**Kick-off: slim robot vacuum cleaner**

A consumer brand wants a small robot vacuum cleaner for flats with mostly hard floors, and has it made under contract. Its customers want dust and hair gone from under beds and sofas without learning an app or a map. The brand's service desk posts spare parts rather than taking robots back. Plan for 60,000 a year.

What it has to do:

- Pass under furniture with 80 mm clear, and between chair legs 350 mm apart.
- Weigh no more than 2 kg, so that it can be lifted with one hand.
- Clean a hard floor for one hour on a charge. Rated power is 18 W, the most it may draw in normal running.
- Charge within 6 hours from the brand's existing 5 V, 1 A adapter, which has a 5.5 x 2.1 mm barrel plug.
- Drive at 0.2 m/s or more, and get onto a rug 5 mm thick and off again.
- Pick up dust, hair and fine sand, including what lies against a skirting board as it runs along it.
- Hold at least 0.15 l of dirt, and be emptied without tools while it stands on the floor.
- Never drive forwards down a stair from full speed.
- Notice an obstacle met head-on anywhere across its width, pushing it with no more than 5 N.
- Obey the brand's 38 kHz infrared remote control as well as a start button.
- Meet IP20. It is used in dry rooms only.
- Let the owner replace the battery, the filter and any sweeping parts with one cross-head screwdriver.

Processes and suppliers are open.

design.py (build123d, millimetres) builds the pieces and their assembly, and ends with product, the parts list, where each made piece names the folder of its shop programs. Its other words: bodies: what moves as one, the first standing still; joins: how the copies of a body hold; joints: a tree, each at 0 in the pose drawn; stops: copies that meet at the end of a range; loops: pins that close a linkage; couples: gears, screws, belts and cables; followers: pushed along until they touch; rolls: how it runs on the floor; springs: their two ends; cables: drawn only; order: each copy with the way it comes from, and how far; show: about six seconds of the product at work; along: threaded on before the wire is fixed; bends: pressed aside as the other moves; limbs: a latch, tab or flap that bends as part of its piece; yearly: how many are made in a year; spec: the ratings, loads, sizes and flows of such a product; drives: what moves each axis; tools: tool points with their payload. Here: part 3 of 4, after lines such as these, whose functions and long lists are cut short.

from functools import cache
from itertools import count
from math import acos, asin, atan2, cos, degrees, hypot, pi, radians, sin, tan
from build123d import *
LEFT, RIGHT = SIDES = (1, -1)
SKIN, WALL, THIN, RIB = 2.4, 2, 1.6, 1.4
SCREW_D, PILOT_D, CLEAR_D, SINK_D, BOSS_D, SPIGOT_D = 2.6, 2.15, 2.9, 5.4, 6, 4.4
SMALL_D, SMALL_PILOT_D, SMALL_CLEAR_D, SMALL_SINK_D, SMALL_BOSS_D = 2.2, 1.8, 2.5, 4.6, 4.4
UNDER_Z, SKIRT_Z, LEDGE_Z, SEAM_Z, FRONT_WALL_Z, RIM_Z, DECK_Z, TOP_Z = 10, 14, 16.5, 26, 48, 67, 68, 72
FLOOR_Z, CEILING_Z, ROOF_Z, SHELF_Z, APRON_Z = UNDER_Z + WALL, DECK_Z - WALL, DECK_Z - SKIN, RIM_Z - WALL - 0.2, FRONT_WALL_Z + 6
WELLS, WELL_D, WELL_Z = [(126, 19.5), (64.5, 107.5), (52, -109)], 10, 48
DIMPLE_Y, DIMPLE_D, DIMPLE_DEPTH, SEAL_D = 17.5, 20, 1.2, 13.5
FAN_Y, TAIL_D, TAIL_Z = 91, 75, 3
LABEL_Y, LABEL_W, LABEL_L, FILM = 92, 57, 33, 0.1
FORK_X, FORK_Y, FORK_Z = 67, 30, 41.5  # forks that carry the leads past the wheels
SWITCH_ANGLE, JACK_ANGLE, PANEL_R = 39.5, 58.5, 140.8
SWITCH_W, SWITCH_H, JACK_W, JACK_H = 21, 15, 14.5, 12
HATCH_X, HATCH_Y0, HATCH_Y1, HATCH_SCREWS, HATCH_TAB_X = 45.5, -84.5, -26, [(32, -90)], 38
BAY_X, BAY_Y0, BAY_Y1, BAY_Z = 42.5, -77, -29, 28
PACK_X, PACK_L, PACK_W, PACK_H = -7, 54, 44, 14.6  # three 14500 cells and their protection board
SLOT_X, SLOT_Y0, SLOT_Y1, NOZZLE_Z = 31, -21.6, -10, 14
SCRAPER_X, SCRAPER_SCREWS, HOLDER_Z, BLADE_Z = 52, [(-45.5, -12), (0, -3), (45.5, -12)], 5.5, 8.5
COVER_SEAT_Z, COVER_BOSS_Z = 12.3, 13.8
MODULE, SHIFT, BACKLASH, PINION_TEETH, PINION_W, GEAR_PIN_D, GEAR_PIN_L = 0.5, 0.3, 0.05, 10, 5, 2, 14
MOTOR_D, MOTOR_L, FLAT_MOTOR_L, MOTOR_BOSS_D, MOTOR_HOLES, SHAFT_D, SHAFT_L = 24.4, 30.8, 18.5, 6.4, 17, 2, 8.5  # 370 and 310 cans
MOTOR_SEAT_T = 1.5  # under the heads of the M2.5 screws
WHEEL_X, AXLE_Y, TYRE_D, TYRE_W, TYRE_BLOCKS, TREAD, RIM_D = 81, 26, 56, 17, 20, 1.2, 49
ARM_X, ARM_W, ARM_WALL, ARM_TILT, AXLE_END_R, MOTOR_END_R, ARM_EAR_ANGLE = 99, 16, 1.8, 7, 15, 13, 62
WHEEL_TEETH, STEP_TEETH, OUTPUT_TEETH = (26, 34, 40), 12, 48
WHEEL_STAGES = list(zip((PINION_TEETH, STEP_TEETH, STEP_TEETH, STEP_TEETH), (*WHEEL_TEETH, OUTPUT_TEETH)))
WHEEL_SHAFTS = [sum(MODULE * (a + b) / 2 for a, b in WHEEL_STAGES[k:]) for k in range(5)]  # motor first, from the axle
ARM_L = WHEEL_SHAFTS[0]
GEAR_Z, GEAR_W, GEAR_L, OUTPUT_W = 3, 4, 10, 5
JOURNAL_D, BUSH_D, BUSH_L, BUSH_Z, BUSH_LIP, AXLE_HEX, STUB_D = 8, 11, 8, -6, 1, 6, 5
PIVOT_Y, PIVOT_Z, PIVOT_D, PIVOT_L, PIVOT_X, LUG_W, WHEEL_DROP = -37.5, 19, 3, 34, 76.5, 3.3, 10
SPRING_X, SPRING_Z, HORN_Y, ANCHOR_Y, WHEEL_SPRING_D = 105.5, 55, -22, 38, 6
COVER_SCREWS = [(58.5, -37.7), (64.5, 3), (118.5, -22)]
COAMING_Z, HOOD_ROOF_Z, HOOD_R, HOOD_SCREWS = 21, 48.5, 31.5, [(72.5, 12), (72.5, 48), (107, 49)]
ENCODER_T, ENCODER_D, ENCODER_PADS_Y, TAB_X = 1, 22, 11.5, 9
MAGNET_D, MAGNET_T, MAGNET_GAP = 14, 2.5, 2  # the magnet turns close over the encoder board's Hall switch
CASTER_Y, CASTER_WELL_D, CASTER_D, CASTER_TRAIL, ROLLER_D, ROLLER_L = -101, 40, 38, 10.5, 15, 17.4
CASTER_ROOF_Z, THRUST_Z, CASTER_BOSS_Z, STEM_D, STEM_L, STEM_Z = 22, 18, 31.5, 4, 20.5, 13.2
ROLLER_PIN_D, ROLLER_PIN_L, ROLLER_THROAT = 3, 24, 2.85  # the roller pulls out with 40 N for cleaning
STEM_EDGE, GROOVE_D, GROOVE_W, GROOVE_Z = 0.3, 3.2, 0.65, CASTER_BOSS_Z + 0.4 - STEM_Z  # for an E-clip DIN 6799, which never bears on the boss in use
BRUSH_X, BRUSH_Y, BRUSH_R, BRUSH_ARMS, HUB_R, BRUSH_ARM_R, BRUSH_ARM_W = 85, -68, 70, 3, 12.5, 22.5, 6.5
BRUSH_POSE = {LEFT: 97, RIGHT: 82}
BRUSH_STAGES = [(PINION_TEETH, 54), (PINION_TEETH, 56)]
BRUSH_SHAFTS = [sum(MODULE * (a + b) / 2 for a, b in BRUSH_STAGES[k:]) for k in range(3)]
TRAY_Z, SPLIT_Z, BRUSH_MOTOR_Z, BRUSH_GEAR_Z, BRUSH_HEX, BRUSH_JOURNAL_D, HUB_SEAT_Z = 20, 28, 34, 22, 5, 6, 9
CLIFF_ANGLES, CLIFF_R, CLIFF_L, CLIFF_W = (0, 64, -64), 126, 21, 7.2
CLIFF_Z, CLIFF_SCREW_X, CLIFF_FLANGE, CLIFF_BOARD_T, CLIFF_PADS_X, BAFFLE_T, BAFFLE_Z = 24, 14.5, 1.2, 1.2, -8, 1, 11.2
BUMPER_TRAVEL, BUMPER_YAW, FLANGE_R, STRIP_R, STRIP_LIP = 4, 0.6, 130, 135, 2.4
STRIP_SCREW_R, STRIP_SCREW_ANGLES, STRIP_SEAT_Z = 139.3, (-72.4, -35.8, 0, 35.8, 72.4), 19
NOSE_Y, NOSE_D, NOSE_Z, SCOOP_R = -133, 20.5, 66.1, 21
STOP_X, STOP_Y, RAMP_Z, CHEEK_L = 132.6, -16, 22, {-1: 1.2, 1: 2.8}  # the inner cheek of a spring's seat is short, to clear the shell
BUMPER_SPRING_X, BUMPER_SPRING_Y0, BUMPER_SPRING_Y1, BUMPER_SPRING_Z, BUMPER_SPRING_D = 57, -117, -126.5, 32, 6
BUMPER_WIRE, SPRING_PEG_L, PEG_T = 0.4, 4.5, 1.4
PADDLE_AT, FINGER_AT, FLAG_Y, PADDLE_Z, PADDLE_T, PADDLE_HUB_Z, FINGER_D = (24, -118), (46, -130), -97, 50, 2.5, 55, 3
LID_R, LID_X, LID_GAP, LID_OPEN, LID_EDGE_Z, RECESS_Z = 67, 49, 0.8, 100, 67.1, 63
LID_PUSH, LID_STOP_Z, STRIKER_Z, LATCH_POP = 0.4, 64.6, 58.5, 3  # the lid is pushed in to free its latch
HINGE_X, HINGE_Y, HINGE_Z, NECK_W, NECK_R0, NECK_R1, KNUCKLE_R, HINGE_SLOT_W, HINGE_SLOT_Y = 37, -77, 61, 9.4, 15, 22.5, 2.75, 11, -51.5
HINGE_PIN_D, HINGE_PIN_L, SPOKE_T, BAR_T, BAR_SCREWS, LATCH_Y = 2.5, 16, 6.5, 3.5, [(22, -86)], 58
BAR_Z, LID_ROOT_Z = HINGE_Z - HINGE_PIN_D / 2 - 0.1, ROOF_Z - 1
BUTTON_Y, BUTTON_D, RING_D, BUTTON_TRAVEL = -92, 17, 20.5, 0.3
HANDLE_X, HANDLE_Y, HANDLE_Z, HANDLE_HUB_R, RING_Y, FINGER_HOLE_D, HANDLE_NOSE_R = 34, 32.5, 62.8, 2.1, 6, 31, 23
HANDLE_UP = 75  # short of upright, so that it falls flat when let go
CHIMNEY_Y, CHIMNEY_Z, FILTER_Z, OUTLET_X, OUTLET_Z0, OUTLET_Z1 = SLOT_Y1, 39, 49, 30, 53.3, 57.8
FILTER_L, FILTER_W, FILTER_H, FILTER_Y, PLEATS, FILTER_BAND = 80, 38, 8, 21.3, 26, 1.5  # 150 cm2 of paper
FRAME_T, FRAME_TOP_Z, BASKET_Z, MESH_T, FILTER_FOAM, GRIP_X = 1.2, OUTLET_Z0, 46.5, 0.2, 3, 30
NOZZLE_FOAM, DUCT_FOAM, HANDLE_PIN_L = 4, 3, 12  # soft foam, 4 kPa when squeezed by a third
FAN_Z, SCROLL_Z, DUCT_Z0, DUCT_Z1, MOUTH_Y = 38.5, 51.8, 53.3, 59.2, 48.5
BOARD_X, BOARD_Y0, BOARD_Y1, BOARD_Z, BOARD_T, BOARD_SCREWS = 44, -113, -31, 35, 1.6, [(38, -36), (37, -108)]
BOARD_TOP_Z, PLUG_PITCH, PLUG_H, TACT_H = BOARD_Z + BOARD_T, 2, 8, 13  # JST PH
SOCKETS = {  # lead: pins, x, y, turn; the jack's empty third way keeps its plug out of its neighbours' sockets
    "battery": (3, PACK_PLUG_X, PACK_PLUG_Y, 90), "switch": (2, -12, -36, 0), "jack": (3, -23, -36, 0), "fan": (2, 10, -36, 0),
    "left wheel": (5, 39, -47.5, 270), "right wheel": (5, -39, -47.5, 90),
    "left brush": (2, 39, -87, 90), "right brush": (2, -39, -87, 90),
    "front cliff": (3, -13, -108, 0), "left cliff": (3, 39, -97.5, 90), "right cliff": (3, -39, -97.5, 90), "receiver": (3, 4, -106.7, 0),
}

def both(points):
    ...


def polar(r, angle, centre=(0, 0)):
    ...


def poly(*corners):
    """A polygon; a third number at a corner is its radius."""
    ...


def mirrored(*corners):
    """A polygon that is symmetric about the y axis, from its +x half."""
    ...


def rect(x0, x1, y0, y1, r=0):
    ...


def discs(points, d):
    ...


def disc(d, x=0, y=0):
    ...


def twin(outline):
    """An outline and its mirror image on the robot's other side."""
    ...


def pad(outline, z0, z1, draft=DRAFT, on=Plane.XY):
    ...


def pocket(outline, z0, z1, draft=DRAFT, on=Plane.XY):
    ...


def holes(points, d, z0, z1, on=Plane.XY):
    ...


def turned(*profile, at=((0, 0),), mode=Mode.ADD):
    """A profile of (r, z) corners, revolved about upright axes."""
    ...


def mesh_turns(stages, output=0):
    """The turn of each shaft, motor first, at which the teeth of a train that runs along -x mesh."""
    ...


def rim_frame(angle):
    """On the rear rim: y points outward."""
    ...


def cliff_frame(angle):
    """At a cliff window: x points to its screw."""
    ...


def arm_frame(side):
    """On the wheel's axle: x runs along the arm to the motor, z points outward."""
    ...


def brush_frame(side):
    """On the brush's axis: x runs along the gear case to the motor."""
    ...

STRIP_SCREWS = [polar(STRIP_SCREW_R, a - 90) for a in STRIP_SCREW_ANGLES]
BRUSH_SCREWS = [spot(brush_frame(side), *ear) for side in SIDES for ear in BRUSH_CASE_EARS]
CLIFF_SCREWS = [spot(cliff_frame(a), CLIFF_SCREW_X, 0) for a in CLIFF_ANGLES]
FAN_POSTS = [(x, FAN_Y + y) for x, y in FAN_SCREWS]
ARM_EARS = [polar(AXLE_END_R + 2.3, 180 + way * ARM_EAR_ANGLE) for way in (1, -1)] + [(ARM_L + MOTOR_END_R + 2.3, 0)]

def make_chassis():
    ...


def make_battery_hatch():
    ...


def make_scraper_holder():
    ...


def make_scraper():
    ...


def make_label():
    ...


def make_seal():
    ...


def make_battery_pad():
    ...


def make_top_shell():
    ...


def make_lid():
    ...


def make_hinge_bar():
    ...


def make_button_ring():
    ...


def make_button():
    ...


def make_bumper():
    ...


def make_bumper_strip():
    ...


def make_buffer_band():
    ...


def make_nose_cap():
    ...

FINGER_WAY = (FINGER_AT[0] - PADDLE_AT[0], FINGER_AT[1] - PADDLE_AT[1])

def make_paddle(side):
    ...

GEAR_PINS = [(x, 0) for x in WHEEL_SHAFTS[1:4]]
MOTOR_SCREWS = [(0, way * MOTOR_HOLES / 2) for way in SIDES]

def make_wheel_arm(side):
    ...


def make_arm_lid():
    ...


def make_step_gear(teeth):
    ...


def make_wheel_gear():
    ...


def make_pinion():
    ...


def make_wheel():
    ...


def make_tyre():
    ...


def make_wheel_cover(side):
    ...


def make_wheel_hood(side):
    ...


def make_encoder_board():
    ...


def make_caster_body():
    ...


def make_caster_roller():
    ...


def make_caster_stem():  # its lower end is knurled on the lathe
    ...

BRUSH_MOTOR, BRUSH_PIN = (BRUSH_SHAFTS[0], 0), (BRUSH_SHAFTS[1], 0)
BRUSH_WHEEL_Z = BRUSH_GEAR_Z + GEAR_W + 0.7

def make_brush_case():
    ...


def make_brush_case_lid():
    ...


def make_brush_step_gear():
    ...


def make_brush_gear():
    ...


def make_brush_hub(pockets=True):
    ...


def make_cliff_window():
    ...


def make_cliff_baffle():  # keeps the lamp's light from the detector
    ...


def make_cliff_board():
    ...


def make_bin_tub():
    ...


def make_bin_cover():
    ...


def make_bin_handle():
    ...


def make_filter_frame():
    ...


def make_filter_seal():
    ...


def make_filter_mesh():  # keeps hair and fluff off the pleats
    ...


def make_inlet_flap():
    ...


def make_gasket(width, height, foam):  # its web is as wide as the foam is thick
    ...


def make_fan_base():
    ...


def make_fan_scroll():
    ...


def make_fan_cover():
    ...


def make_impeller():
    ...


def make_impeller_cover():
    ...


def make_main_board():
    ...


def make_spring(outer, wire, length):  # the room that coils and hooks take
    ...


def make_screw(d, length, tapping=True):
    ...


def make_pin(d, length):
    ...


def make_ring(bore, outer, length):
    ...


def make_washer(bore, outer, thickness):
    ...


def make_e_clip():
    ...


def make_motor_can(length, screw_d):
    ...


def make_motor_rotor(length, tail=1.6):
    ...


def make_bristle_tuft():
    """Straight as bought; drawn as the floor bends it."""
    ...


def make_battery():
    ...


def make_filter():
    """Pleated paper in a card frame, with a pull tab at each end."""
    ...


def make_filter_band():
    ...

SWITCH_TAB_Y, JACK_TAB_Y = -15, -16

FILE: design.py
@cache
def make_switch_body():
    """KCD1 rocker switch; y points outward from the panel's face."""
    with BuildPart() as switch:
        pad(rect(-SWITCH_W / 2, SWITCH_W / 2, -SWITCH_H / 2, SWITCH_H / 2, 0.8), 0, -2, 0, on=Plane.XZ)
        pad(rect(-9.5, 9.5, -6.5, 6.5), 0, 11, 0, on=Plane.XZ)
        pad(twin(poly((9.5, -1.9), (10.6, -1.9), (9.5, -8))), -3, 3, 0)
        pad(twin(rect(3.2, 4, SWITCH_TAB_Y - 2, -11)), -2.4, 2.4, 0)
        pocket(rect(-8.5, 8.5, -5.2, 5.2), -2, 6, 0, on=Plane.XZ)
        holes([(0, 0)], 2.1, -6, 6)
    return switch.part


@cache
def make_switch_rocker():
    with BuildPart() as rocker:
        pad(poly((-8, -1), (-7.8, 2.1), (0, 2.8), (7, 4.6), (8, 0), (6, -3), (-6, -3)), -5, 5, 0)
        pad(disc(2), -5.9, 5.9, 0)
    return rocker.part


@cache
def make_jack():
    """Socket for a 5.5 x 2.1 barrel plug; y points outward from the panel's face."""
    with BuildPart() as jack:
        pad(rect(-JACK_W / 2, JACK_W / 2, -JACK_H / 2, JACK_H / 2, 0.5), 0, -2, 0, on=Plane.XZ)
        pad(rect(-4.5, 4.5, -5, 5), 0, 13, 0, on=Plane.XZ)
        pad(rect(-6, 6, -5, 5), 1.9, 3.2, 0, on=Plane.XZ)
        pad(twin(rect(2.3, 2.7, JACK_TAB_Y - 1, -13)), -1.2, 1.2, 0)
        pocket(disc(6.2) - disc(2), -2, 8, 0, on=Plane.XZ)
        holes([(0, 0)], 2, -2, -0.5, on=Plane.XZ)
    return jack.part


@cache
def make_socket(pins):
    half = PLUG_PITCH * pins / 2 + 1
    with BuildPart() as socket:
        pad(rect(-half, half, -2.25, 2.25), 0, 6, 0)
        pocket(rect(0.5 - half, half - 0.5, -1.75, 1.75) + rect(-0.6, 0.6, 0, 3), 6, 1.2, 0)
    return socket.part


@cache
def make_plug(pins):
    half = PLUG_PITCH * pins / 2 + 1
    with BuildPart() as plug:
        pad(rect(0.49 - half, half - 0.49, -1.76, 1.76) + rect(-0.5, 0.5, 0, 2.2), 1.2, 6, 0)
        pad(rect(-half, half, -2, 2.2), 6, PLUG_H, 0)
    return plug.part


@cache
def make_light_barrier():
    with BuildPart() as barrier:
        pad(rect(-3, 3, -6.6, 6.6), 0, 10.8, 0)
        pocket(rect(-4, 4, -2.5, 2.5), 10.8, 3, 0)
    return barrier.part


@cache
def make_tact_body():
    with BuildPart() as body:
        pad(rect(-3, 3, -3, 3, 0.3), 0, 3.6, 0)
        turned((0, 1), (2.3, 1), (2.3, 3), (1.8, 3), (1.8, 3.6), (0, 3.6), mode=Mode.SUBTRACT)
    return body.part


@cache
def make_tact_plunger():
    with BuildPart() as plunger:
        turned((0, 1 + BUTTON_TRAVEL), (2.2, 1 + BUTTON_TRAVEL), (2.2, 3), (1.7, 3), (1.55, TACT_H), (0, TACT_H))
    return plunger.part


@cache
def make_receiver():
    with BuildPart() as receiver:
        pad(rect(-3.2, 3.2, -5.5, 1, 0.5), 0, 2, 0)
        turned((0, 2), (2, 2), (2, 3.3, 1.2), (0, 3.3), at=[(0, -2.5)])
        pad(rect(-3, 3, 1, 2.4), 0.6, 1.2, 0)
        pad(discs([(PLUG_PITCH * k, 2.1) for k in (-1, 0, 1)], 0.5), 0.6, -3.5, 0)
    return receiver.part


@cache
def make_lid_latch():
    with BuildPart() as latch:
        pad(rect(-5, 5, -3.8, 3.8), RECESS_Z, RECESS_Z + 1, 0)
        pad(rect(-4, 4, -3, 3), RECESS_Z, RECESS_Z - 9, 0)
        pad(twin(poly((4, RECESS_Z - WALL), (4.5, RECESS_Z - WALL), (4, RECESS_Z - 6))), -1.5, 1.5, 0, on=Plane.XZ)
        pocket(rect(-2.6, 2.6, -2.1, 2.1), RECESS_Z + 1, RECESS_Z - 8, 0)
    return latch.part


@cache
def make_latch_jaws():
    with BuildPart() as jaws:
        strip = mirrored((2.5, -0.25), (2.5, 0.7), (1.45, 2.1), (2.1, 3.2), (1.8, 3.2), (1.15, 2.1), (2.25, 0.6), (2.25, 0))
        pad(Pos(0, STRIKER_Z) * strip, -2, 2, 0, on=Plane.XZ)
    return jaws.part


# Places

NAME = {LEFT: "left", RIGHT: "right"}
DOWN, FLIP = Rot(X=180), Rot(Y=180)
ARMS = [arm_frame(side).location for side in SIDES]
WHEEL_MOTORS = [arm * Pos(ARM_L, 0) * Rot(Z=180 * (side == LEFT)) for side, arm in zip(SIDES, ARMS)]
WHEELS = [arm * Pos(Z=WHEEL_X - ARM_X) for arm in ARMS]
WHEEL_TURNS = mesh_turns(WHEEL_STAGES)
DRIVES = [brush_frame(side).location for side in SIDES]
BRUSH_MOTORS = [drive * Pos(*BRUSH_MOTOR, BRUSH_MOTOR_Z) * DOWN for drive in DRIVES]
BRUSHES = [Pos(side * BRUSH_X, BRUSH_Y) * Rot(Z=BRUSH_POSE[side]) for side in SIDES]
BRUSH_TURNS = [mesh_turns(BRUSH_STAGES, BRUSH_POSE[side] - degrees(atan2(brush_frame(side).x_dir.Y, brush_frame(side).x_dir.X))) for side in SIDES]
CLIFFS = [cliff_frame(angle).location for angle in CLIFF_ANGLES]
CLIFF_TOP_Z = CLIFF_Z + CLIFF_FLANGE + CLIFF_BOARD_T
FAN, CASTER = Pos(0, FAN_Y), Pos(0, CASTER_Y)
SWITCH = rim_frame(SWITCH_ANGLE).location * Pos(0, PANEL_R, SEAM_Z + SWITCH_H / 2)
JACK = rim_frame(JACK_ANGLE).location * Pos(0, PANEL_R, SEAM_Z + JACK_H / 2)
RECEIVER = Pos(0, NOSE_Y, NOSE_Z + 1)
PACK_Y, WASHER_T = (BAY_Y0 + BAY_Y1) / 2, 0.5
FACING = {"battery": Pos(Z=BOARD_Z) * DOWN, "receiver": Pos(Z=BOARD_TOP_Z + 2.25) * Rot(X=90)}  # these two are plugged with the shell on; the others face up

SOCKET_AT = {name: Pos(x, y) * Rot(Z=turn) * FACING.get(name, Pos(Z=BOARD_TOP_Z)) for name, (pins, x, y, turn) in SOCKETS.items()}
WHEEL_SPRING_Y0, WHEEL_SPRING_Y1 = HORN_Y + 0.4, ANCHOR_Y + 2.5  # hooked through the arm's horn and round the hood's post
# With its initial tension of 1.5 N it presses the wheel down with 3 N, and 1.7 N at full drop; the robot's weight keeps the arm on its stop, also while the wheel pulls
WHEEL_SPRING = dict(wire=0.7, outer=WHEEL_SPRING_D, active_coils=54, free_length=49.5, fitted_length=WHEEL_SPRING_Y1 - WHEEL_SPRING_Y0, ends="hooks")
# Each presses with 0.6 N, and 1.6 N at the end of the travel; free, it stays behind the bumper's wall and the foot of its ramp
BUMPER_SPRING = dict(wire=BUMPER_WIRE, outer=BUMPER_SPRING_D, active_coils=5, free_length=12, fitted_length=BUMPER_SPRING_Y0 - BUMPER_SPRING_Y1, ends="closed")


def along_x(side, x, y, z):
    return Plane((side * x, y, z), x_dir=(0, 1, 0), z_dir=(side, 0, 0)).location


def along_y(x, y, z):
    return Pos(x, y, z) * Rot(X=-90)


def from_above(points, z):
    return [Pos(x, y, z) for x, y in points]


def from_below(points, z):
    return [Pos(x, y, z) * DOWN for x, y in points]


def sockets(pins):
    return [name for name in SOCKETS if SOCKETS[name][0] == pins]


SCREWS = {  # piece: (diameter, length, thread-forming, places by use)
    "Screw 2.6x6.5": (SCREW_D, 6.5, True, {
        "scraper": from_below(SCRAPER_SCREWS, BLADE_Z - 1.2),
        "paddle": from_below(both([PADDLE_AT]), PADDLE_Z - WASHER_T)}),
    "Screw 2.6x8": (SCREW_D, 8, True, {
        "board": from_above(both(BOARD_SCREWS), BOARD_TOP_Z),
        "hatch": from_below(both(HATCH_SCREWS), COVER_SEAT_Z),
        "cover": from_below(both(COVER_SCREWS), COVER_SEAT_Z),
        "hood": from_above(both(HOOD_SCREWS), COAMING_Z + 2.4),
        "shell": from_below(both(WELLS), WELL_Z),
        "bar": from_below(both(BAR_SCREWS), BAR_Z - BAR_T),
        "wheel": [wheel * Pos(Z=2.5) * DOWN for wheel in WHEELS],
        "brush": from_below(both([(BRUSH_X, BRUSH_Y)]), HUB_SEAT_Z)}),
    "Screw 2.6x12": (SCREW_D, 12, True, {
        "drive": from_above(BRUSH_SCREWS, SPLIT_Z + 2.2),
        "fan": from_above(FAN_POSTS, FAN_Z + 2 * WALL)}),
    "Screw 2.2x8": (SMALL_D, 8, True, {
        "strip": from_below(STRIP_SCREWS, STRIP_SEAT_Z),
        "cliff": from_above(CLIFF_SCREWS, CLIFF_TOP_Z),
        "arm": [arm * place for arm in ARMS for place in from_above(ARM_EARS, ARM_W / 2 + 2.3)]}),
    "Screw M2.5x4": (2.5, 4, False, {
        "wheel motor": [motor * place for motor in WHEEL_MOTORS for place in from_above(MOTOR_SCREWS, MOTOR_SEAT_T)],
        "fan motor": [FAN * place for place in from_above(MOTOR_SCREWS, FAN_Z + MOTOR_SEAT_T)]}),
    "Screw M2x4": (2, 4, False, {
        "brush motor": [motor * place for motor in BRUSH_MOTORS for place in from_above(MOTOR_SCREWS, ARM_WALL)]}),
}


def screws(piece):
    d, length, tapping, uses = SCREWS[piece]
    return [place * make_screw(d, length, tapping) for places in uses.values() for place in places]


def spring(sizes):
    return make_spring(sizes["outer"], sizes["wire"], sizes["fitted_length"])


if __name__ == "__main__":
    assembly = Compound(children=[
        Pos() * make_chassis(),  # Chassis-1
        Pos() * make_top_shell(),  # Top shell-1
        Pos() * make_battery_hatch(),  # Battery hatch-1
        Pos(PACK_X, PACK_Y, FLOOR_Z) * make_battery(),  # Battery-1
        Pos(PACK_X, PACK_Y, BAY_Z - 2) * make_battery_pad(),  # Battery pad-1
        Pos() * make_scraper(),  # Scraper-1
        Pos() * make_scraper_holder(),  # Scraper holder-1
        Pos(0, LABEL_Y, TAIL_Z - FILM) * make_label(),  # Label-1
        Pos(0, DIMPLE_Y, UNDER_Z + DIMPLE_DEPTH - FILM) * make_seal(),  # Seal label-1
        Pos() * make_lid(),  # Lid-1
        *[along_x(side, HINGE_X - HINGE_PIN_L / 2, HINGE_Y, HINGE_Z) * make_pin(HINGE_PIN_D, HINGE_PIN_L) for side in SIDES],  # Hinge pin
        Pos() * make_hinge_bar(),  # Hinge bar-1
        Pos(0, LATCH_Y) * make_lid_latch(),  # Lid latch-1
        Pos(0, LATCH_Y) * make_latch_jaws(),  # Latch jaws-1
        Pos(0, BUTTON_Y) * make_button(),  # Button-1
        Pos(0, BUTTON_Y) * make_button_ring(),  # Button ring-1
        Pos() * make_bumper(),  # Bumper-1
        Pos() * make_bumper_strip(),  # Bumper strip-1
        Pos() * make_buffer_band(),  # Buffer band-1
        Pos(0, NOSE_Y, NOSE_Z) * make_nose_cap(),  # Nose cap-1
        RECEIVER * make_receiver(),  # Infrared receiver-1
        *[along_y(side * BUMPER_SPRING_X, BUMPER_SPRING_Y1, BUMPER_SPRING_Z) * spring(BUMPER_SPRING) for side in SIDES],  # Bumper spring
        Pos(*both([PADDLE_AT])[0], PADDLE_Z) * make_paddle(LEFT),  # Left paddle-1
        Pos(*both([PADDLE_AT])[1], PADDLE_Z) * make_paddle(RIGHT),  # Right paddle-1
        *[place * make_washer(2.7, 6, WASHER_T) for place in from_below(both([PADDLE_AT]), PADDLE_Z)],  # Paddle washer
        Pos() * make_wheel_cover(LEFT),  # Left wheel cover-1
        Pos() * make_wheel_cover(RIGHT),  # Right wheel cover-1
        Pos() * make_wheel_hood(LEFT),  # Left wheel hood-1
        Pos() * make_wheel_hood(RIGHT),  # Right wheel hood-1
        ARMS[0] * make_wheel_arm(LEFT),  # Left wheel arm-1
        ARMS[1] * make_wheel_arm(RIGHT),  # Right wheel arm-1
        *[arm * make_arm_lid() for arm in ARMS],  # Arm lid
        *[along_x(side, PIVOT_X, PIVOT_Y, PIVOT_Z) * make_pin(PIVOT_D, PIVOT_L) for side in SIDES],  # Pivot pin
        *[along_y(side * SPRING_X, WHEEL_SPRING_Y0, SPRING_Z) * spring(WHEEL_SPRING) for side in SIDES],  # Wheel spring
        *[motor * make_motor_can(MOTOR_L, 2.5) for motor in WHEEL_MOTORS],  # Wheel motor
        *[motor * make_motor_rotor(MOTOR_L, 6.5) for motor in WHEEL_MOTORS],  # Wheel motor rotor
        *[motor * Pos(Z=-MOTOR_L) * FLIP * make_encoder_board() for motor in WHEEL_MOTORS],  # Encoder board
        *[motor * Pos(Z=-MOTOR_L - ENCODER_T - MAGNET_GAP - MAGNET_T) * make_ring(SHAFT_D - 0.02, MAGNET_D, MAGNET_T) for motor in WHEEL_MOTORS],  # Encoder magnet
        *[arm * Pos(ARM_L, 0, GEAR_Z - 0.5 + PINION_W) * Rot(Z=WHEEL_TURNS[0]) * DOWN * make_pinion() for arm in ARMS],  # Pinion
        *[arm * Pos(*GEAR_PINS[0], GEAR_Z) * Rot(Z=WHEEL_TURNS[1]) * make_step_gear(WHEEL_TEETH[0]) for arm in ARMS],  # First gear
        *[arm * Pos(*GEAR_PINS[1], GEAR_Z + GEAR_L) * Rot(Z=WHEEL_TURNS[2]) * DOWN * make_step_gear(WHEEL_TEETH[1]) for arm in ARMS],  # Second gear
        *[arm * Pos(*GEAR_PINS[2], GEAR_Z) * Rot(Z=WHEEL_TURNS[3]) * make_step_gear(WHEEL_TEETH[2]) for arm in ARMS],  # Third gear
        *[arm * make_wheel_gear() for arm in ARMS],  # Wheel gear
        *[arm * Pos(*pin, 1) * make_pin(GEAR_PIN_D, GEAR_PIN_L) for arm in ARMS for pin in GEAR_PINS],  # Gear pin
        *[arm * Pos(Z=BUSH_Z) * make_ring(JOURNAL_D + 0.04, BUSH_D, BUSH_L) for arm in ARMS],  # Axle bush
        *[wheel * make_wheel() for wheel in WHEELS],  # Wheel
        *[wheel * Rot(Z=ARM_TILT * side) * make_tyre() for side, wheel in zip(SIDES, WHEELS)],  # Tyre
        CASTER * make_caster_body(),  # Caster body-1
        CASTER * Pos(Z=STEM_Z) * make_caster_stem(),  # Caster stem-1
        CASTER * Pos(Z=STEM_Z + GROOVE_Z) * make_e_clip(),  # E-clip-1
        along_x(LEFT, 0, CASTER_Y + CASTER_TRAIL, ROLLER_D / 2) * make_caster_roller(),  # Caster roller-1
        along_x(LEFT, -ROLLER_PIN_L / 2, CASTER_Y + CASTER_TRAIL, ROLLER_D / 2) * make_pin(ROLLER_PIN_D, ROLLER_PIN_L),  # Roller pin-1
        *[drive * make_brush_case() for drive in DRIVES],  # Brush case
        *[drive * make_brush_case_lid() for drive in DRIVES],  # Brush case lid
        *[motor * make_motor_can(FLAT_MOTOR_L, 2) for motor in BRUSH_MOTORS],  # Brush motor
        *[motor * make_motor_rotor(FLAT_MOTOR_L) for motor in BRUSH_MOTORS],  # Brush motor rotor
        *[drive * Pos(*BRUSH_MOTOR, BRUSH_WHEEL_Z - 0.7) * Rot(Z=turns[0]) * make_pinion() for drive, turns in zip(DRIVES, BRUSH_TURNS)],  # Pinion
        *[drive * Pos(*BRUSH_PIN) * Rot(Z=turns[1]) * make_brush_step_gear() for drive, turns in zip(DRIVES, BRUSH_TURNS)],  # Brush step gear
        *[drive * Pos(*BRUSH_PIN, TRAY_Z - 1) * make_pin(GEAR_PIN_D, GEAR_PIN_L) for drive in DRIVES],  # Gear pin
        *[brush * make_brush_gear() for brush in BRUSHES],  # Brush gear
        *[brush * make_brush_hub() for brush in BRUSHES],  # Brush hub
        *[brush * Rot(Z=360 * k / BRUSH_ARMS) * make_bristle_tuft() for brush in BRUSHES for k in range(BRUSH_ARMS)],  # Bristle tuft
        *[cliff * make_cliff_window() for cliff in CLIFFS],  # Cliff window
        *[cliff * Pos(X=BAFFLE_T / 2) * Rot(Y=-90) * make_cliff_baffle() for cliff in CLIFFS],  # Cliff baffle
        *[cliff * Pos(Z=CLIFF_TOP_Z) * DOWN * make_cliff_board() for cliff in CLIFFS],  # Cliff board
        Pos() * make_bin_tub(),  # Bin tub-1
        Pos() * make_bin_cover(),  # Bin cover-1
        Pos() * make_bin_handle(),  # Bin handle-1
        *[along_x(side, HANDLE_X - 8, HANDLE_Y, HANDLE_Z) * make_pin(GEAR_PIN_D, HANDLE_PIN_L) for side in SIDES],  # Handle pin
        Pos() * make_filter_frame(),  # Filter frame-1
        Pos(Z=FILTER_Z + FRAME_T) * make_filter_seal(),  # Filter seal-1
        Pos(Z=BASKET_Z - MESH_T) * make_filter_mesh(),  # Filter mesh-1
        Pos(Z=BASKET_Z + FRAME_T) * make_filter(),  # Filter-1
        Pos(Z=BASKET_Z + FRAME_T) * make_filter_band(),  # Filter band-1
        Pos(Z=CHIMNEY_Z) * make_inlet_flap(),  # Inlet flap-1
        Pos(0, (SLOT_Y0 + SLOT_Y1) / 2, NOZZLE_Z) * make_gasket(2 * SLOT_X, SLOT_Y1 - SLOT_Y0, NOZZLE_FOAM),  # Nozzle gasket-1
        Pos(0, MOUTH_Y, (OUTLET_Z0 + OUTLET_Z1) / 2) * Rot(X=90) * make_gasket(2 * OUTLET_X, OUTLET_Z1 - OUTLET_Z0, DUCT_FOAM),  # Duct gasket-1
        FAN * make_fan_base(),  # Fan base-1
        FAN * make_fan_scroll(),  # Fan scroll-1
        FAN * make_fan_cover(),  # Fan cover-1
        FAN * make_impeller(),  # Impeller-1
        FAN * make_impeller_cover(),  # Impeller cover-1
        FAN * Pos(Z=FAN_Z) * make_motor_can(MOTOR_L, 2.5),  # Fan motor-1
        FAN * Pos(Z=FAN_Z) * make_motor_rotor(MOTOR_L),  # Fan motor rotor-1
        Pos(Z=BOARD_Z) * make_main_board(),  # Main board-1
        Pos(0, BUTTON_Y, BOARD_TOP_Z) * make_tact_body(),  # Start switch-1
        Pos(0, BUTTON_Y, BOARD_TOP_Z) * make_tact_plunger(),  # Start switch plunger-1
        *[Pos(side * PADDLE_AT[0], FLAG_Y, BOARD_TOP_Z) * make_light_barrier() for side in SIDES],  # Light barrier
        *[SOCKET_AT[name] * make_socket(2) for name in sockets(2)],  # Socket 2 way
        *[SOCKET_AT[name] * make_socket(3) for name in sockets(3) if name != "receiver"],  # Socket 3 way
        SOCKET_AT["receiver"] * make_socket(3),  # Angled socket-1
        *[SOCKET_AT[name] * make_socket(5) for name in sockets(5)],  # Socket 5 way
        *[SOCKET_AT[name] * make_plug(2) for name in sockets(2)],  # Plug 2 way
        *[SOCKET_AT[name] * make_plug(3) for name in sockets(3)],  # Plug 3 way
        *[SOCKET_AT[name] * make_plug(5) for name in sockets(5)],  # Plug 5 way
        SWITCH * make_switch_body(),  # Power switch-1
        SWITCH * make_switch_rocker(),  # Power switch rocker-1
        JACK * make_jack(),  # Charging jack-1
        *screws("Screw 2.6x6.5"),  # Screw 2.6x6.5
        *screws("Screw 2.6x8"),  # Screw 2.6x8
        *screws("Screw 2.6x12"),  # Screw 2.6x12
        *screws("Screw 2.2x8"),  # Screw 2.2x8
        *screws("Screw M2.5x4"),  # Screw M2.5x4
        *screws("Screw M2x4"),  # Screw M2x4
    ])


# The product

def copies(piece, first, last):
    return [f"{piece}-{n}" for n in range(first, last + 1)]


def half(items, side):
    return items[:len(items) // 2] if side == LEFT else items[len(items) // 2:]


def made(folder, material, finish, **more):
    return {"folder": folder, "material": material, "finish": finish, **more}


def bought(name, material, finish, grams, **more):
    return {"bought": name, "material": material, "finish": finish, "grams": grams, **more}


def motor_pieces(piece, name, grams, screw_d, pitch):
    threads = [{"male": False, "d": screw_d, "pitch": pitch, "from": [x, y, 0], "to": [x, y, -3.2]} for x, y in MOTOR_SCREWS]
    return {piece: bought(name, "steel", "zinc steel", round(0.65 * grams), threads=threads), f"{piece} rotor": bought(name, "steel", "steel", round(0.35 * grams))}


def put(names, way=None, travel=80, **more):
    return {"put": [names] if isinstance(names, str) else list(names), **({"from": list(way), "travel": travel} if way else {}), **more}


def group(name, *steps):
    return {"group": name, "steps": list(steps)}


def hinge(name, on, at, axis, **more):
    return {"name": name, "type": "hinge", "on": on, "moves": name, "at": list(at), "axis": list(axis), **more}


def slide(name, at, axis, **more):
    return {**hinge(name, "frame", at, axis), "type": "slide", **more}


def on_top(connectors):
    return [copy for name, copy in connectors.items() if name not in FACING]


def point(place, x=0, y=0, z=0):
    return list((place * Pos(x, y, z)).position)


SCREW = {}
for piece, (*_, uses) in SCREWS.items():
    numbers = count(1)
    SCREW.update({use: [f"{piece}-{next(numbers)}" for _ in places] for use, places in uses.items()})
SOCKET = {name: f"Socket {pins} way-{sockets(pins).index(name) + 1}" for name, (pins, *_) in SOCKETS.items()}
PLUG = {name: copy.replace("Socket", "Plug") for name, copy in SOCKET.items()}
SOCKET["receiver"] = "Angled socket-1"
ABOVE, BELOW, AHEAD, BEHIND, X_AXIS = (0, 0, 1), (0, 0, -1), (0, -1, 0), (0, 1, 0), (1, 0, 0)
BLACK, WHITE, GREY, NATURAL, SMOKED = "black plastic", "white plastic", "#8c8c8c plastic", "#eeeadd plastic", "#2b2530 plastic"
ACETAL = "acetal (POM)"
ELEMENT = f"pleated air filter element E10, {FILTER_L} x {FILTER_W} x {FILTER_H}, with foam band"

pieces = {
    "Chassis": made("chassis", "ABS", BLACK),
    "Top shell": made("top_shell", "ABS", WHITE),
    "Battery hatch": made("battery_hatch", "ABS", BLACK),
    "Battery pad": made("battery_pad", "foam", "dark grey foam"),
    "Scraper": made("scraper", "TPE", "black rubber"),
    "Scraper holder": made("scraper_holder", "ABS", BLACK),
    "Label": made("label", "PET", WHITE, flexible=True),
    "Seal label": made("seal_label", "PET", WHITE, flexible=True),
    "Lid": made("lid", "ABS", WHITE),
    "Hinge bar": made("hinge_bar", "ABS", WHITE),
    "Button": made("button", "ABS", "#dcdcdc plastic"),
    "Button ring": made("button_ring", "PC", SMOKED),
    "Bumper": made("bumper", "ABS", WHITE),
    "Bumper strip": made("bumper_strip", "ABS", BLACK),
    "Buffer band": made("buffer_band", "rubber EPDM", "#b9b9b9 rubber"),
    "Nose cap": made("nose_cap", "PC", WHITE),
    "Bumper spring": made("bumper_spring", "stainless steel 304", "stainless steel"),
    "Wheel spring": made("wheel_spring", "spring steel", "steel"),
    **{f"{NAME[side].title()} {piece}": made(f"{NAME[side]}_{piece.replace(' ', '_')}", material, finish) for side in SIDES
       for piece, material, finish in (("paddle", ACETAL, NATURAL), ("wheel cover", "ABS", BLACK), ("wheel hood", "ABS", BLACK), ("wheel arm", "ABS", BLACK))},
    "Arm lid": made("arm_lid", ACETAL, BLACK),
    "Pinion": made("pinion", "brass C360", "brass"),
    "First gear": made("first_gear", ACETAL, NATURAL),
    "Second gear": made("second_gear", "PA6", NATURAL),
    "Third gear": made("third_gear", ACETAL, NATURAL),
    "Wheel gear": made("wheel_gear", "PA6", NATURAL),
    "Wheel": made("wheel", "ABS", BLACK),
    "Tyre": made("tyre", "TPE", "#7d7d7d rubber"),
    "Encoder board": made("encoder_board", "FR4", "green plastic"),
    "Caster body": made("caster_body", ACETAL, BLACK),
    "Caster roller": made("caster_roller", ACETAL, BLACK),
    "Caster stem": made("caster_stem", "free-cutting steel 11SMnPb30", "zinc steel"),
    "Brush case": made("brush_case", "PA6", BLACK),
    "Brush case lid": made("brush_case_lid", "PA6", BLACK),
    "Brush step gear": made("brush_step_gear", "PA6", NATURAL),
    "Brush gear": made("brush_gear", ACETAL, NATURAL),
    "Brush hub": made("brush_hub", "PP", BLACK),
    "Cliff window": made("cliff_window", "PC", "clear"),
    "Cliff baffle": made("cliff_baffle", "ABS", BLACK),
    "Cliff board": made("cliff_board", "FR4", BLACK),
    "Bin tub": made("bin_tub", "PC", SMOKED),
    "Bin cover": made("bin_cover", "PC", SMOKED),
    "Bin handle": made("bin_handle", "ABS", "#e08a1e plastic"),
    "Filter frame": made("filter_frame", "ABS", GREY),
    "Filter seal": made("filter_seal", "foam", "black foam"),
    "Filter mesh": made("filter_mesh", "fabric", "light grey fabric"),
    "Inlet flap": made("inlet_flap", "rubber EPDM", "black rubber", flexible=True),
    "Nozzle gasket": made("nozzle_gasket", "foam", "black foam"),
    "Duct gasket": made("duct_gasket", "foam", "black foam"),
    "Fan base": made("fan_base", "ABS", BLACK),
    "Fan scroll": made("fan_scroll", "ABS", BLACK),
    "Fan cover": made("fan_cover", "ABS", BLACK),
    "Impeller": made("impeller", "ABS", GREY),
    "Impeller cover": made("impeller_cover", "ABS", GREY),
    "Main board": made("main_board", "FR4", "green plastic"),
    **motor_pieces("Wheel motor", "DC motor 370, 11.1 V 2 W, 7500 rpm, knurled shaft and rear shaft", 52, 2.5, 0.45),
    **motor_pieces("Brush motor", "DC motor 310, 11.1 V 0.8 W, 4900 rpm, knurled shaft", 28, 2, 0.4),
    **motor_pieces("Fan motor", "DC motor 370, 11.1 V 9 W, 13000 rpm, knurled shaft", 55, 2.5, 0.45),
    "Encoder magnet": bought("plastic-bonded encoder magnet disc 14 x 2.5, 12 poles", "ferrite", "dark grey plastic", 1.5),
    "Axle bush": bought("sintered bronze bush 8x11x8", "bronze", "bronze", 2.5),
    "Bristle tuft": bought("nylon bristle tuft, 0.15 mm filaments, 54 long", "PA6", GREY, 0.25, flexible=True),
    "Filter": bought(ELEMENT, "paper", "white paper", 4),
    "Filter band": bought(ELEMENT, "foam", "black foam", 0.1),
    "Battery": bought("lithium-ion battery pack 11.1 V 800 mAh, 3 x 14500, with protection board and thermistor", "plastic", "#2463c4 plastic", 70),
    "Power switch": bought("rocker switch KCD1, 6 A", "PA6", BLACK, 3),
    "Power switch rocker": bought("rocker switch KCD1, 6 A", "PA6", BLACK, 1),
    "Charging jack": bought("DC socket 5.5 x 2.1, 5 V 2 A", "PA6", BLACK, 2),
    "Start switch": bought("tactile switch 6 x 6 x 13", "PA6", BLACK, 0.3),
    "Start switch plunger": bought("tactile switch 6 x 6 x 13", "PA6", BLACK, 0.1),
    "Light barrier": bought("slotted optical sensor ITR9608", "PC", BLACK, 0.7),
    "Infrared receiver": bought("infrared receiver 38 kHz, 3.3 V", "plastic", BLACK, 0.4),
    # The latch's heart cam and spring, which hold the jaws down and pop them up, aren't drawn
    "Lid latch": bought("push-push latch 8 x 6 x 10", ACETAL, BLACK, 0.4),
    "Latch jaws": bought("push-push latch 8 x 6 x 10", "spring steel", "steel", 0.1, flexible=True),
    **{f"{kind} {pins} way": bought(f"JST PH {kind.lower()}, {pins} way, 2 A", "PA6", NATURAL, 0.06 * (pins + 1)) for kind in ("Socket", "Plug") for pins in (2, 3, 5)},
    "Angled socket": bought("JST PH socket, side entry, 3 way, 2 A", "PA6", NATURAL, 0.24),
    "E-clip": {"bought": f"DIN6799 {GROOVE_D}"},
    # The knurls of pins and motor shafts stand 0.15 over the diameter; they are drawn smooth and 0.02 tight
    "Hinge pin": bought(f"knurled pin {HINGE_PIN_D} x {HINGE_PIN_L}", "steel", "steel", 0.6),
    "Pivot pin": bought(f"knurled pin {PIVOT_D} x {PIVOT_L}", "steel", "steel", 1.9),
    "Gear pin": {"bought": f"ISO2338 {GEAR_PIN_D}x{GEAR_PIN_L}"},
    "Roller pin": {"bought": f"ISO2338 {ROLLER_PIN_D}x{ROLLER_PIN_L}"},
    "Handle pin": bought(f"knurled pin {GEAR_PIN_D} x {HANDLE_PIN_L}", "steel", "steel", 0.3),
    "Paddle washer": {"bought": "ISO7089 M2.5"},
    # The motors' screws have a nylon locking patch
    **{piece: {"bought": f"TAPPING {d}x{length}" if tapping else f"ISO7045 M{d}x{length}"} for piece, (d, length, tapping, _) in SCREWS.items()},
}

bodies = {
    "frame": ["Chassis-1"],
    "bumper": ["Bumper-1", "Bumper strip-1", "Buffer band-1", "Nose cap-1", "Infrared receiver-1", *SCREW["strip"]],
    "lid": ["Lid-1", *copies("Hinge pin", 1, 2)],
    "latch": ["Latch jaws-1"],
    "button": ["Button-1", "Start switch plunger-1"],
    "rocker": ["Power switch rocker-1"],
    "bin": ["Bin tub-1", "Bin cover-1", "Filter frame-1", "Filter seal-1", "Filter mesh-1", "Filter-1", "Filter band-1", "Inlet flap-1"],
    "handle": ["Bin handle-1", *copies("Handle pin", 1, 2)],
    "caster": ["Caster body-1", "Caster stem-1", "E-clip-1", "Roller pin-1"],
    "roller": ["Caster roller-1"],
    "fan": ["Impeller-1", "Impeller cover-1", "Fan motor rotor-1"],
}
joins = [
    ["Label-1", "Chassis-1", "glue"], ["Seal label-1", "Chassis-1", "glue"], ["Battery pad-1", "Chassis-1", "glue"], ["Nozzle gasket-1", "Chassis-1", "glue"],
    ["Buffer band-1", "Bumper-1", "glue"], ["Nose cap-1", "Bumper-1", "glue"], ["Infrared receiver-1", "Bumper-1", "glue"],
    ["Lid latch-1", "Top shell-1", "snap"],
    ["Caster stem-1", "Caster body-1", "press"], ["Roller pin-1", "Caster body-1", "snap"], ["E-clip-1", "Caster stem-1", "snap"],
    ["Bin cover-1", "Bin tub-1", "snap"],  # its two catches are lifted by hand to empty the bin and take out the filter
    ["Filter seal-1", "Filter frame-1", "glue"], ["Filter mesh-1", "Filter frame-1", "glue"], ["Inlet flap-1", "Bin tub-1", "glue"],
    ["Impeller-1", "Fan motor rotor-1", "press"], ["Duct gasket-1", "Fan scroll-1", "glue"],
    ["Impeller cover-1", "Impeller-1", "weld"], ["Fan cover-1", "Fan scroll-1", "weld"],  # ultrasonic
    *[[copy, "Main board-1", "solder"] for copy in (*SOCKET.values(), "Start switch-1", *copies("Light barrier", 1, 2))],
    *[[PLUG[name], SOCKET[name], "press"] for name in SOCKETS],  # held by its contacts and its friction lock
]
joints = [
    slide("bumper", (0, STOP_Y, BUMPER_SPRING_Z), (0, 1, 0), type="turn-slide", about=list(ABOVE), range={"slide": [0, BUMPER_TRAVEL], "turn": [-BUMPER_YAW, BUMPER_YAW]}, after={"bumper.slide": BUMPER_TRAVEL / 2}),
    hinge("lid", "frame", (0, HINGE_Y, HINGE_Z), X_AXIS, range=[-LID_PUSH, LID_OPEN], holds_by=["Latch jaws-1", "Lid-1"]),
    slide("latch", (0, LATCH_Y, STRIKER_Z), ABOVE, range=[-1, LATCH_POP], holds_by=["Latch jaws-1", "Lid latch-1"]),
    slide("button", (0, BUTTON_Y, BAR_Z), BELOW, range=[0, BUTTON_TRAVEL], holds_by=["Start switch plunger-1", "Start switch-1"]),
    hinge("rocker", "frame", point(SWITCH), ABOVE, range=[-14, 0], holds_by=["Power switch rocker-1", "Power switch-1"]),
    slide("bin", (0, RING_Y, RECESS_Z), ABOVE, range=[0, 55], comes_out=True, lifts_off=True, after={"lid": LID_OPEN}),
    hinge("handle", "bin", (0, HANDLE_Y, HANDLE_Z), (-1, 0, 0), range=[0, HANDLE_UP], after={"lid": LID_OPEN}),
    hinge("caster", "frame", (0, CASTER_Y, THRUST_Z), ABOVE),
    hinge("roller", "caster", (0, CASTER_Y + CASTER_TRAIL, ROLLER_D / 2), X_AXIS),
    hinge("fan", "frame", (0, FAN_Y, FAN_Z), ABOVE),
]
stops = [
    *[{"joint": "bumper.slide", "at": end, "between": ["Bumper-1", "Chassis-1"]} for end in (0, BUMPER_TRAVEL)],
    *[{"joint": "lid", "at": end, "between": ["Lid-1", "Top shell-1"]} for end in (-LID_PUSH, LID_OPEN)],
    *[{"joint": "handle", "at": end, "between": ["Bin handle-1", "Bin cover-1"]} for end in (0, HANDLE_UP)],
    {"joint": "bin", "at": 0, "between": ["Bin tub-1", "Top shell-1"]},
]
# The impeller takes 3 mN m for 4 l/s at 560 Pa (slot 30, flap 150, mesh 25, filter 125, outlet 130, duct 100), 5.6 m/s in the slot;
# it is run up by pulses, so that it draws 0.9 A at most
drives = [{"joint": "fan", "by": ["Fan motor-1", "Fan motor rotor-1"], "rated": 0.004, "peak": 0.006, "speed": 13000 * 6}]
couples, loops, springs, units = [], [], [], []

for n, side in enumerate(SIDES, 1):
    s, title, out, inward = NAME[side], NAME[side].title(), (side, 0, 0), (-side, 0, 0)
    arm, cover, hood, paddle = (f"{title} {piece}-1" for piece in ("wheel arm", "wheel cover", "wheel hood", "paddle"))
    pins, brush_pin, tufts = copies("Gear pin", 3 * n - 2, 3 * n), f"Gear pin-{n + 6}", copies("Bristle tuft", 3 * n - 2, 3 * n)
    train = [(f"{s} wheel rotor", f"Pinion-{n}"), (f"{s} first gear", f"First gear-{n}"), (f"{s} second gear", f"Second gear-{n}"), (f"{s} third gear", f"Third gear-{n}"), (f"{s} wheel", f"Wheel gear-{n}")]
    brush_train = [(f"{s} brush rotor", f"Pinion-{n + 2}"), (f"{s} brush step", f"Brush step gear-{n}"), (f"{s} brush", f"Brush gear-{n}")]

    # The gears run in grease. Wheel and brush are driven by their hexagons; their screws only keep them on
    bodies.update({body: [gear] for body, gear in train + brush_train})
    bodies[f"{s} arm"] = [arm, f"Arm lid-{n}", f"Wheel motor-{n}", f"Encoder board-{n}", f"Axle bush-{n}", *pins, *half(SCREW["arm"], side), *half(SCREW["wheel motor"], side)]
    bodies[f"{s} wheel rotor"] += [f"Wheel motor rotor-{n}", f"Encoder magnet-{n}"]
    bodies[f"{s} wheel"] += [f"Wheel-{n}", f"Tyre-{n}", SCREW["wheel"][n - 1]]
    bodies[f"{s} brush rotor"] += [f"Brush motor rotor-{n}"]
    bodies[f"{s} brush"] += [f"Brush hub-{n}", *tufts, SCREW["brush"][n - 1]]
    bodies[f"{s} paddle"] = [paddle]

    joins += [[f"Pinion-{n}", f"Wheel motor rotor-{n}", "press"], [f"Encoder magnet-{n}", f"Wheel motor rotor-{n}", "press"], [f"Encoder board-{n}", f"Wheel motor-{n}", "solder"],
              [f"Axle bush-{n}", arm, "press"], [f"Pivot pin-{n}", cover, "press"],
              [f"Tyre-{n}", f"Wheel-{n}", "press"],  # stretched over the rim's bead
              [f"Pinion-{n + 2}", f"Brush motor rotor-{n}", "press"], *[[f"Brush hub-{n}", tuft, "overmould"] for tuft in tufts],
              [f"Hinge pin-{n}", "Lid-1", "press"], [f"Handle pin-{n}", "Bin handle-1", "press"]]

    joints.append(hinge(f"{s} arm", "frame", (side * ARM_X, PIVOT_Y, PIVOT_Z), (-1, 0, 0), range=[0, WHEEL_DROP], lifted=True))
    joints += [hinge(body, f"{s} arm", point(ARMS[n - 1], x, 0, ARM_W / 2), X_AXIS) for (body, _), x in zip(train, WHEEL_SHAFTS)]
    joints += [hinge(body, "frame", point(DRIVES[n - 1], x, 0, SPLIT_Z), (0, 0, -side)) for (body, _), x in zip(brush_train, BRUSH_SHAFTS)]
    joints.append(hinge(f"{s} paddle", "frame", (side * PADDLE_AT[0], PADDLE_AT[1], PADDLE_Z), (0, 0, side)))
    stops += [{"joint": f"{s} arm", "at": 0, "between": [arm, hood]}, {"joint": f"{s} arm", "at": WHEEL_DROP, "between": [arm, cover]}]
    loops.append({"between": [f"{s} paddle", "bumper"], "type": "slot", "at": [side * FINGER_AT[0], FINGER_AT[1], PADDLE_Z + PADDLE_T / 2], "axis": list(ABOVE),
                  "along": list(Vector(side * FINGER_WAY[0], FINGER_WAY[1], 0).normalized())})
    for shafts, stages in ((train, WHEEL_STAGES), (brush_train, BRUSH_STAGES)):
        couples += [{"follows": fast, "drive": slow, "ratio": -driven / driver, "between": [pinion, wheel]} for (fast, pinion), (slow, wheel), (driver, driven) in reversed(list(zip(shafts, shafts[1:], stages)))]
    springs += [{"copy": f"Wheel spring-{n}", "from": [f"{s} arm", [side * SPRING_X, WHEEL_SPRING_Y0, SPRING_Z]], "to": ["frame", [side * SPRING_X, WHEEL_SPRING_Y1, SPRING_Z]]},
                {"copy": f"Bumper spring-{n}", "from": ["bumper", [side * BUMPER_SPRING_X, BUMPER_SPRING_Y1, BUMPER_SPRING_Z]], "to": ["frame", [side * BUMPER_SPRING_X, BUMPER_SPRING_Y0, BUMPER_SPRING_Z]]}]
    # 1.2 mN m at 7500 rpm through 98:1 (0.22 m/s), and 0.9 mN m at 4900 rpm through 30:1; each stage passes 90%
    drives += [{"joint": f"{s} wheel", "by": [f"Wheel motor-{n}", f"Wheel motor rotor-{n}"], "rated": 0.075, "peak": 0.15, "speed": 76 * 6},
               {"joint": f"{s} brush", "by": [f"Brush motor-{n}", f"Brush motor rotor-{n}"], "rated": 0.022, "peak": 0.05, "speed": 160 * 6}]

    units += [
        group(f"{s} motor", put([f"Wheel motor-{n}", f"Wheel motor rotor-{n}"]), put(f"Pinion-{n}", out, 15), put(f"Encoder board-{n}", inward, 15), put(f"Encoder magnet-{n}", inward, 15)),
        group(f"{s} wheel", put(f"Wheel-{n}"), put(f"Tyre-{n}", inward, 25)),
        group(f"{s} module", put(arm), put(f"Axle bush-{n}", out, 30), put(f"@{s} motor", inward, 40), put(half(SCREW["wheel motor"], side), out, 20), put(pins, out, 20),
              put([f"First gear-{n}", f"Third gear-{n}"], out, 20), put(f"Second gear-{n}", out, 20), put(f"Wheel gear-{n}", out, 35), put(f"Arm lid-{n}", out, 15), put(half(SCREW["arm"], side), out, 20),
              put(f"@{s} wheel", inward, 50), put(SCREW["wheel"][n - 1], inward, 40), put(cover, BELOW, 40), put(f"Pivot pin-{n}", out, 55)),
        group(f"{s} brush motor", put([f"Brush motor-{n}", f"Brush motor rotor-{n}"]), put(f"Pinion-{n + 2}", BELOW, 15), put(f"Brush case lid-{n}", BELOW, 15), put(half(SCREW["brush motor"], side), BELOW, 15)),
        group(f"{s} brush drive", put(f"Brush case-{n}"), put(brush_pin, ABOVE, 20), put(f"Brush gear-{n}", ABOVE, 30), put(f"Brush step gear-{n}", ABOVE, 20), put(f"@{s} brush motor", ABOVE, 20)),
        group(f"{s} brush", put(tufts), put(f"Brush hub-{n}", ABOVE, 15)),
    ]

order = [
    *units,
    group("roller", put("Caster roller-1"), put("Roller pin-1", X_AXIS, 30)),
    group("caster", put("Caster body-1"), put("Caster stem-1", ABOVE, 15), put("@roller", BELOW, 20)),
    group("impeller", put("Impeller-1"), put("Impeller cover-1", ABOVE, 10)),
    group("fan case", put("Fan scroll-1"), put("Fan cover-1", ABOVE, 10), put("Duct gasket-1", AHEAD, 10)),
    group("fan", put("Fan base-1"), put(["Fan motor-1", "Fan motor rotor-1"], BELOW, 20), put(SCREW["fan motor"], ABOVE, 20), put("@impeller", ABOVE, 15), put("@fan case", ABOVE, 20)),
    group("board", put("Main board-1"), put([*on_top(SOCKET), SOCKET["receiver"], *copies("Light barrier", 1, 2)], ABOVE, 20), put(["Start switch-1", "Start switch plunger-1"], ABOVE, 20),
          put(SOCKET["battery"], BELOW, 20)),
    group("filter", put("Filter frame-1"), put("Filter mesh-1", BELOW, 10), put("Filter seal-1", ABOVE, 20), put(["Filter-1", "Filter band-1"], ABOVE, 20)),
    group("scraper", put("Scraper-1"), put("Scraper holder-1", BEHIND, 40)),
    group("bin cover", put("Bin cover-1"), put("Bin handle-1", ABOVE, 10), put("Handle pin-1", X_AXIS, 45), put("Handle pin-2", (-1, 0, 0), 45)),
    group("bin", put("Bin tub-1"), put("Inlet flap-1", ABOVE, 30), put("@filter", ABOVE, 20), put("@bin cover", ABOVE, 30)),
    group("top", put("Top shell-1"), put(["Lid latch-1", "Latch jaws-1"], ABOVE, 20), put("@bin", ABOVE, 60),
          put("Lid-1", turn={"at": [0, HINGE_Y, HINGE_Z], "axis": list(X_AXIS), "angle": LID_OPEN - 0.5}, path=[[0, 17, 3.8], [0, 0, 30]]),
          put("Hinge pin-1", path=[[18, 0, 0], [0, 0, -50]]), put("Hinge pin-2", path=[[-18, 0, 0], [0, 0, -50]]),
          put("Button ring-1", BELOW, 60), put("Button-1", BELOW, 60), put("Hinge bar-1", BELOW, 60), put(SCREW["bar"], BELOW, 60),
          put(["Left paddle-1", "Right paddle-1"], BELOW, 50), put(copies("Paddle washer", 1, 2), BELOW, 50), put(SCREW["paddle"], BELOW, 50)),
    group("bumper", put("Bumper-1"), put("Buffer band-1", AHEAD, 150), put("Infrared receiver-1", ABOVE, 10), put("Nose cap-1", ABOVE, 10)),
    put("Chassis-1"), put("@caster", BELOW, 40), put("E-clip-1", path=[[-8, 0, 0], [0, 0, 40]]),
    put(copies("Cliff window", 1, 3), ABOVE), put(copies("Cliff baffle", 1, 3), ABOVE), put(copies("Cliff board", 1, 3), ABOVE), put(SCREW["cliff"], ABOVE),
    put("@left brush drive", ABOVE), put("@right brush drive", ABOVE), put(SCREW["drive"], ABOVE),
    put("@left module", BELOW), put("@right module", BELOW), put(SCREW["cover"], BELOW),
    put(["Left wheel hood-1", "Right wheel hood-1"], ABOVE), put(SCREW["hood"], ABOVE), put(copies("Wheel spring", 1, 2), ABOVE),
    put("Nozzle gasket-1", ABOVE), put("@fan", ABOVE), put(SCREW["fan"], ABOVE), put(["Power switch-1", "Power switch rocker-1"], ABOVE), put("Charging jack-1", ABOVE),
    put("@board", ABOVE), put(SCREW["board"], ABOVE), put(on_top(PLUG), ABOVE),
    put("@top", ABOVE), put(SCREW["shell"], BELOW),
    # The bumper waits 50 above its place while the receiver is plugged in; the lead's spare length is then tucked in over the board
    put(copies("Bumper spring", 1, 2), AHEAD, 40), put(PLUG["receiver"], AHEAD, 40), put("@bumper", ABOVE, 50), put("Bumper strip-1", BELOW), put(SCREW["strip"], BELOW),
    put("@scraper", BELOW), put(SCREW["scraper"], BELOW),
    put("Battery pad-1", BELOW), put(PLUG["battery"], BELOW), put("Battery-1", BELOW),
    put("Battery hatch-1", turn={"at": [0, HATCH_Y1, FLOOR_Z], "axis": list(X_AXIS), "angle": 8}, path=[[0, -2, -0.28], [0, 0, -30]]), put(SCREW["hatch"], BELOW),
    put("@left brush", BELOW), put("@right brush", BELOW), put(SCREW["brush"], BELOW), put(["Label-1", "Seal label-1"], BELOW),
]

RED, BLUE, YELLOW, GREEN, DARK = (f"{colour} plastic" for colour in ("red", "blue", "yellow", "green", "black"))
WIRE_D = 1.1  # 26 AWG


def lead(name, colours, route, fan_out, ends, way, body="frame"):
    """The cores of one lead: out of their plug, side by side along the route, and on to their terminals."""
    cores = []
    for k, (colour, end) in enumerate(zip(colours, ends)):
        step = k - (len(colours) - 1) / 2
        start = point(SOCKET_AT[name], PLUG_PITCH * (k - (SOCKETS[name][0] - 1) / 2), 0, PLUG_H)
        between = [["frame", list(Vector(p) + Vector(fan_out) * step * (WIRE_D + 0.3))] for p in route]
        cores.append({"d": WIRE_D, "finish": colour, "through": [["frame", start, list(Plane(SOCKET_AT[name]).z_dir)], *between, [body, end, list(way)]]})
    return cores


def flipped(side, route):
    return [(side * x, y, z) for x, y, z in route]


def cliff_pads(k):
    return [point(CLIFFS[k], CLIFF_PADS_X, PLUG_PITCH * pin, CLIFF_TOP_Z) for pin in (1, 0, -1)]


# Rails: the pack gives 11.1 V, 1.6 A at most, through a 2 A fuse and the rocker switch, which cuts all five motors;
# a linear regulator makes 3.3 V from it, 25 mA on average and 120 mA at most. The controller switches two branches of that rail:
# the sensors (10 mA), and the five infrared lamps (76 mA, in pulses of a tenth of the time). Asleep, the robot draws under 0.2 mA.
# The jack takes 5 V, 0.6 A, through a 1 A fuse, a diode and an over-voltage switch, for the charger chip (12.6 V, 0.2 A); it also feeds the regulator, so the robot charges with the rocker off too.
# Wheel motors (0.2 A, limited to 0.33 A): an H-bridge each, by the five-core leads, which also carry 3.3 V and the Hall pulse.
# Brush motors (0.07 A, switched off over 0.2 A) and fan (0.55 A): a low-side MOSFET and a flyback diode each, by two-core leads;
# the right brush's socket has its poles crossed, so that the brushes turn toward each other.
# Cliff boards: lamp pulse, signal and ground. Infrared receiver: 3.3 V, signal and ground. Both by three-core leads, to the microcontroller.
# The pack's third core is its thermistor. The bumper's light barriers and the start switch sit on the main board.
# On a hard floor it draws 8.3 W (fan 6, wheels 1.1, brushes 0.9, boards 0.3), so the pack's 8.9 Wh last 64 minutes.
# Every lead is wired pin for pin. The pack's and the receiver's are 90 long, so that these are plugged in before they are put in place.
# The leads are soldered to their units before these are fitted, with a bead of silicone as relief; only their plugs are in the order
cables = [
    *lead("battery", (RED, DARK, YELLOW), [(31, -63, 19), (30, -71, 17), (37, -72, 17), (39, -62, 17), (39, -44, 17), (35, -34, 18), (28, -36, 19), (27, -44, 19)], (0, 0, 1),
          [[PACK_X + PACK_L / 2, -47 + PLUG_PITCH * k, FLOOR_Z + PACK_H / 2] for k in (-1, 0, 1)], (-1, 0, 0)),
    *lead("fan", (RED, DARK), [(19, -32, 55), (42, -31, 57), (54, -22, 57), (59, -7, 56), (FORK_X, 7, 50), (FORK_X, FORK_Y, FORK_Z + 2.2), (FORK_X, 42, 38), (54, 57, 27), (24, 60, 21), (6, 67, 12)], (0, 0, 1),
          [[side * TAB_X, FAN_Y - 0.8, FAN_Z - MOTOR_L - 1.3] for side in SIDES], (0, 1, 0)),
    *lead("switch", (RED, RED), [(-21, -32, 55), (-42, -31, 58), (-54, -22, 58), (-59, -7, 58), (1.5 - FORK_X, 7, 54), (1.5 - FORK_X, FORK_Y, FORK_Z + 2.2), (1.5 - FORK_X, 50, 40), (-66, 76, 36)], (0, 0, 1),
          [point(SWITCH, side * 3.6, SWITCH_TAB_Y - 2) for side in SIDES], (*polar(1, SWITCH_ANGLE + 90), 0)),
    *lead("jack", (RED, DARK), [(-31, -33, 52), (-43, -31, 54), (-54, -22, 54), (-59, -7, 54), (-1.5 - FORK_X, 7, 50), (-1.5 - FORK_X, FORK_Y, FORK_Z + 2.2), (-1.5 - FORK_X, 48, 39), (-78, 63, 35), (-93, 65, 32)], (0, 0, 1),
          [point(JACK, side * 2.5, JACK_TAB_Y - 1) for side in SIDES], (-1, 0, 0)),
    *lead("front cliff", (RED, YELLOW, DARK), [(-13, -112, 52), (-11, -121, 47), (-8, -126, 35)], (0, 1, 0), cliff_pads(0), BELOW),
    *lead("receiver", (RED, YELLOW, DARK), [(6, -123, 40), (9, -124, 47), (11, -116, 48), (12, -106, 43), (10, -99, 47), (6, -103, 53), (3, -112, 54), (1, -118, 59), (0, -124, 55), (0, -130, 56)], (1, 0, 0),
          [point(RECEIVER, PLUG_PITCH * k, 2.1, -3.5) for k in (-1, 0, 1)], ABOVE, "bumper"),
]
for n, side in enumerate(SIDES):
    s = NAME[side]
    pads = [point(WHEEL_MOTORS[n] * Pos(Z=-MOTOR_L) * FLIP, PLUG_PITCH * k, ENCODER_PADS_Y, ENCODER_T) for k in range(-2, 3)]
    cables += lead(f"{s} wheel", (RED, DARK, BLUE, YELLOW, GREEN), flipped(side, [(44, -46, 53), (52, -37, 52), (56, -26, 47)]), (0, -side, 0), pads, (side, 0, 0), f"{s} arm")
    cables += lead(f"{s} brush", (RED, DARK), flipped(side, [(44, -90, 53.5), (51, -91, 61)]), (0, 1, 0),
                   [point(BRUSH_MOTORS[n], way * TAB_X, 0, -FLAT_MOTOR_L - 2.2) for way in SIDES], BELOW)
    cables += lead(f"{s} cliff", (RED, YELLOW, DARK), flipped(side, [(45, -100, 54), (60, -102, 57), (82, -87, 54), (106, -58, 44), (115, -49.5, 35)]), (0, 1, 0), cliff_pads(n + 1), BELOW)
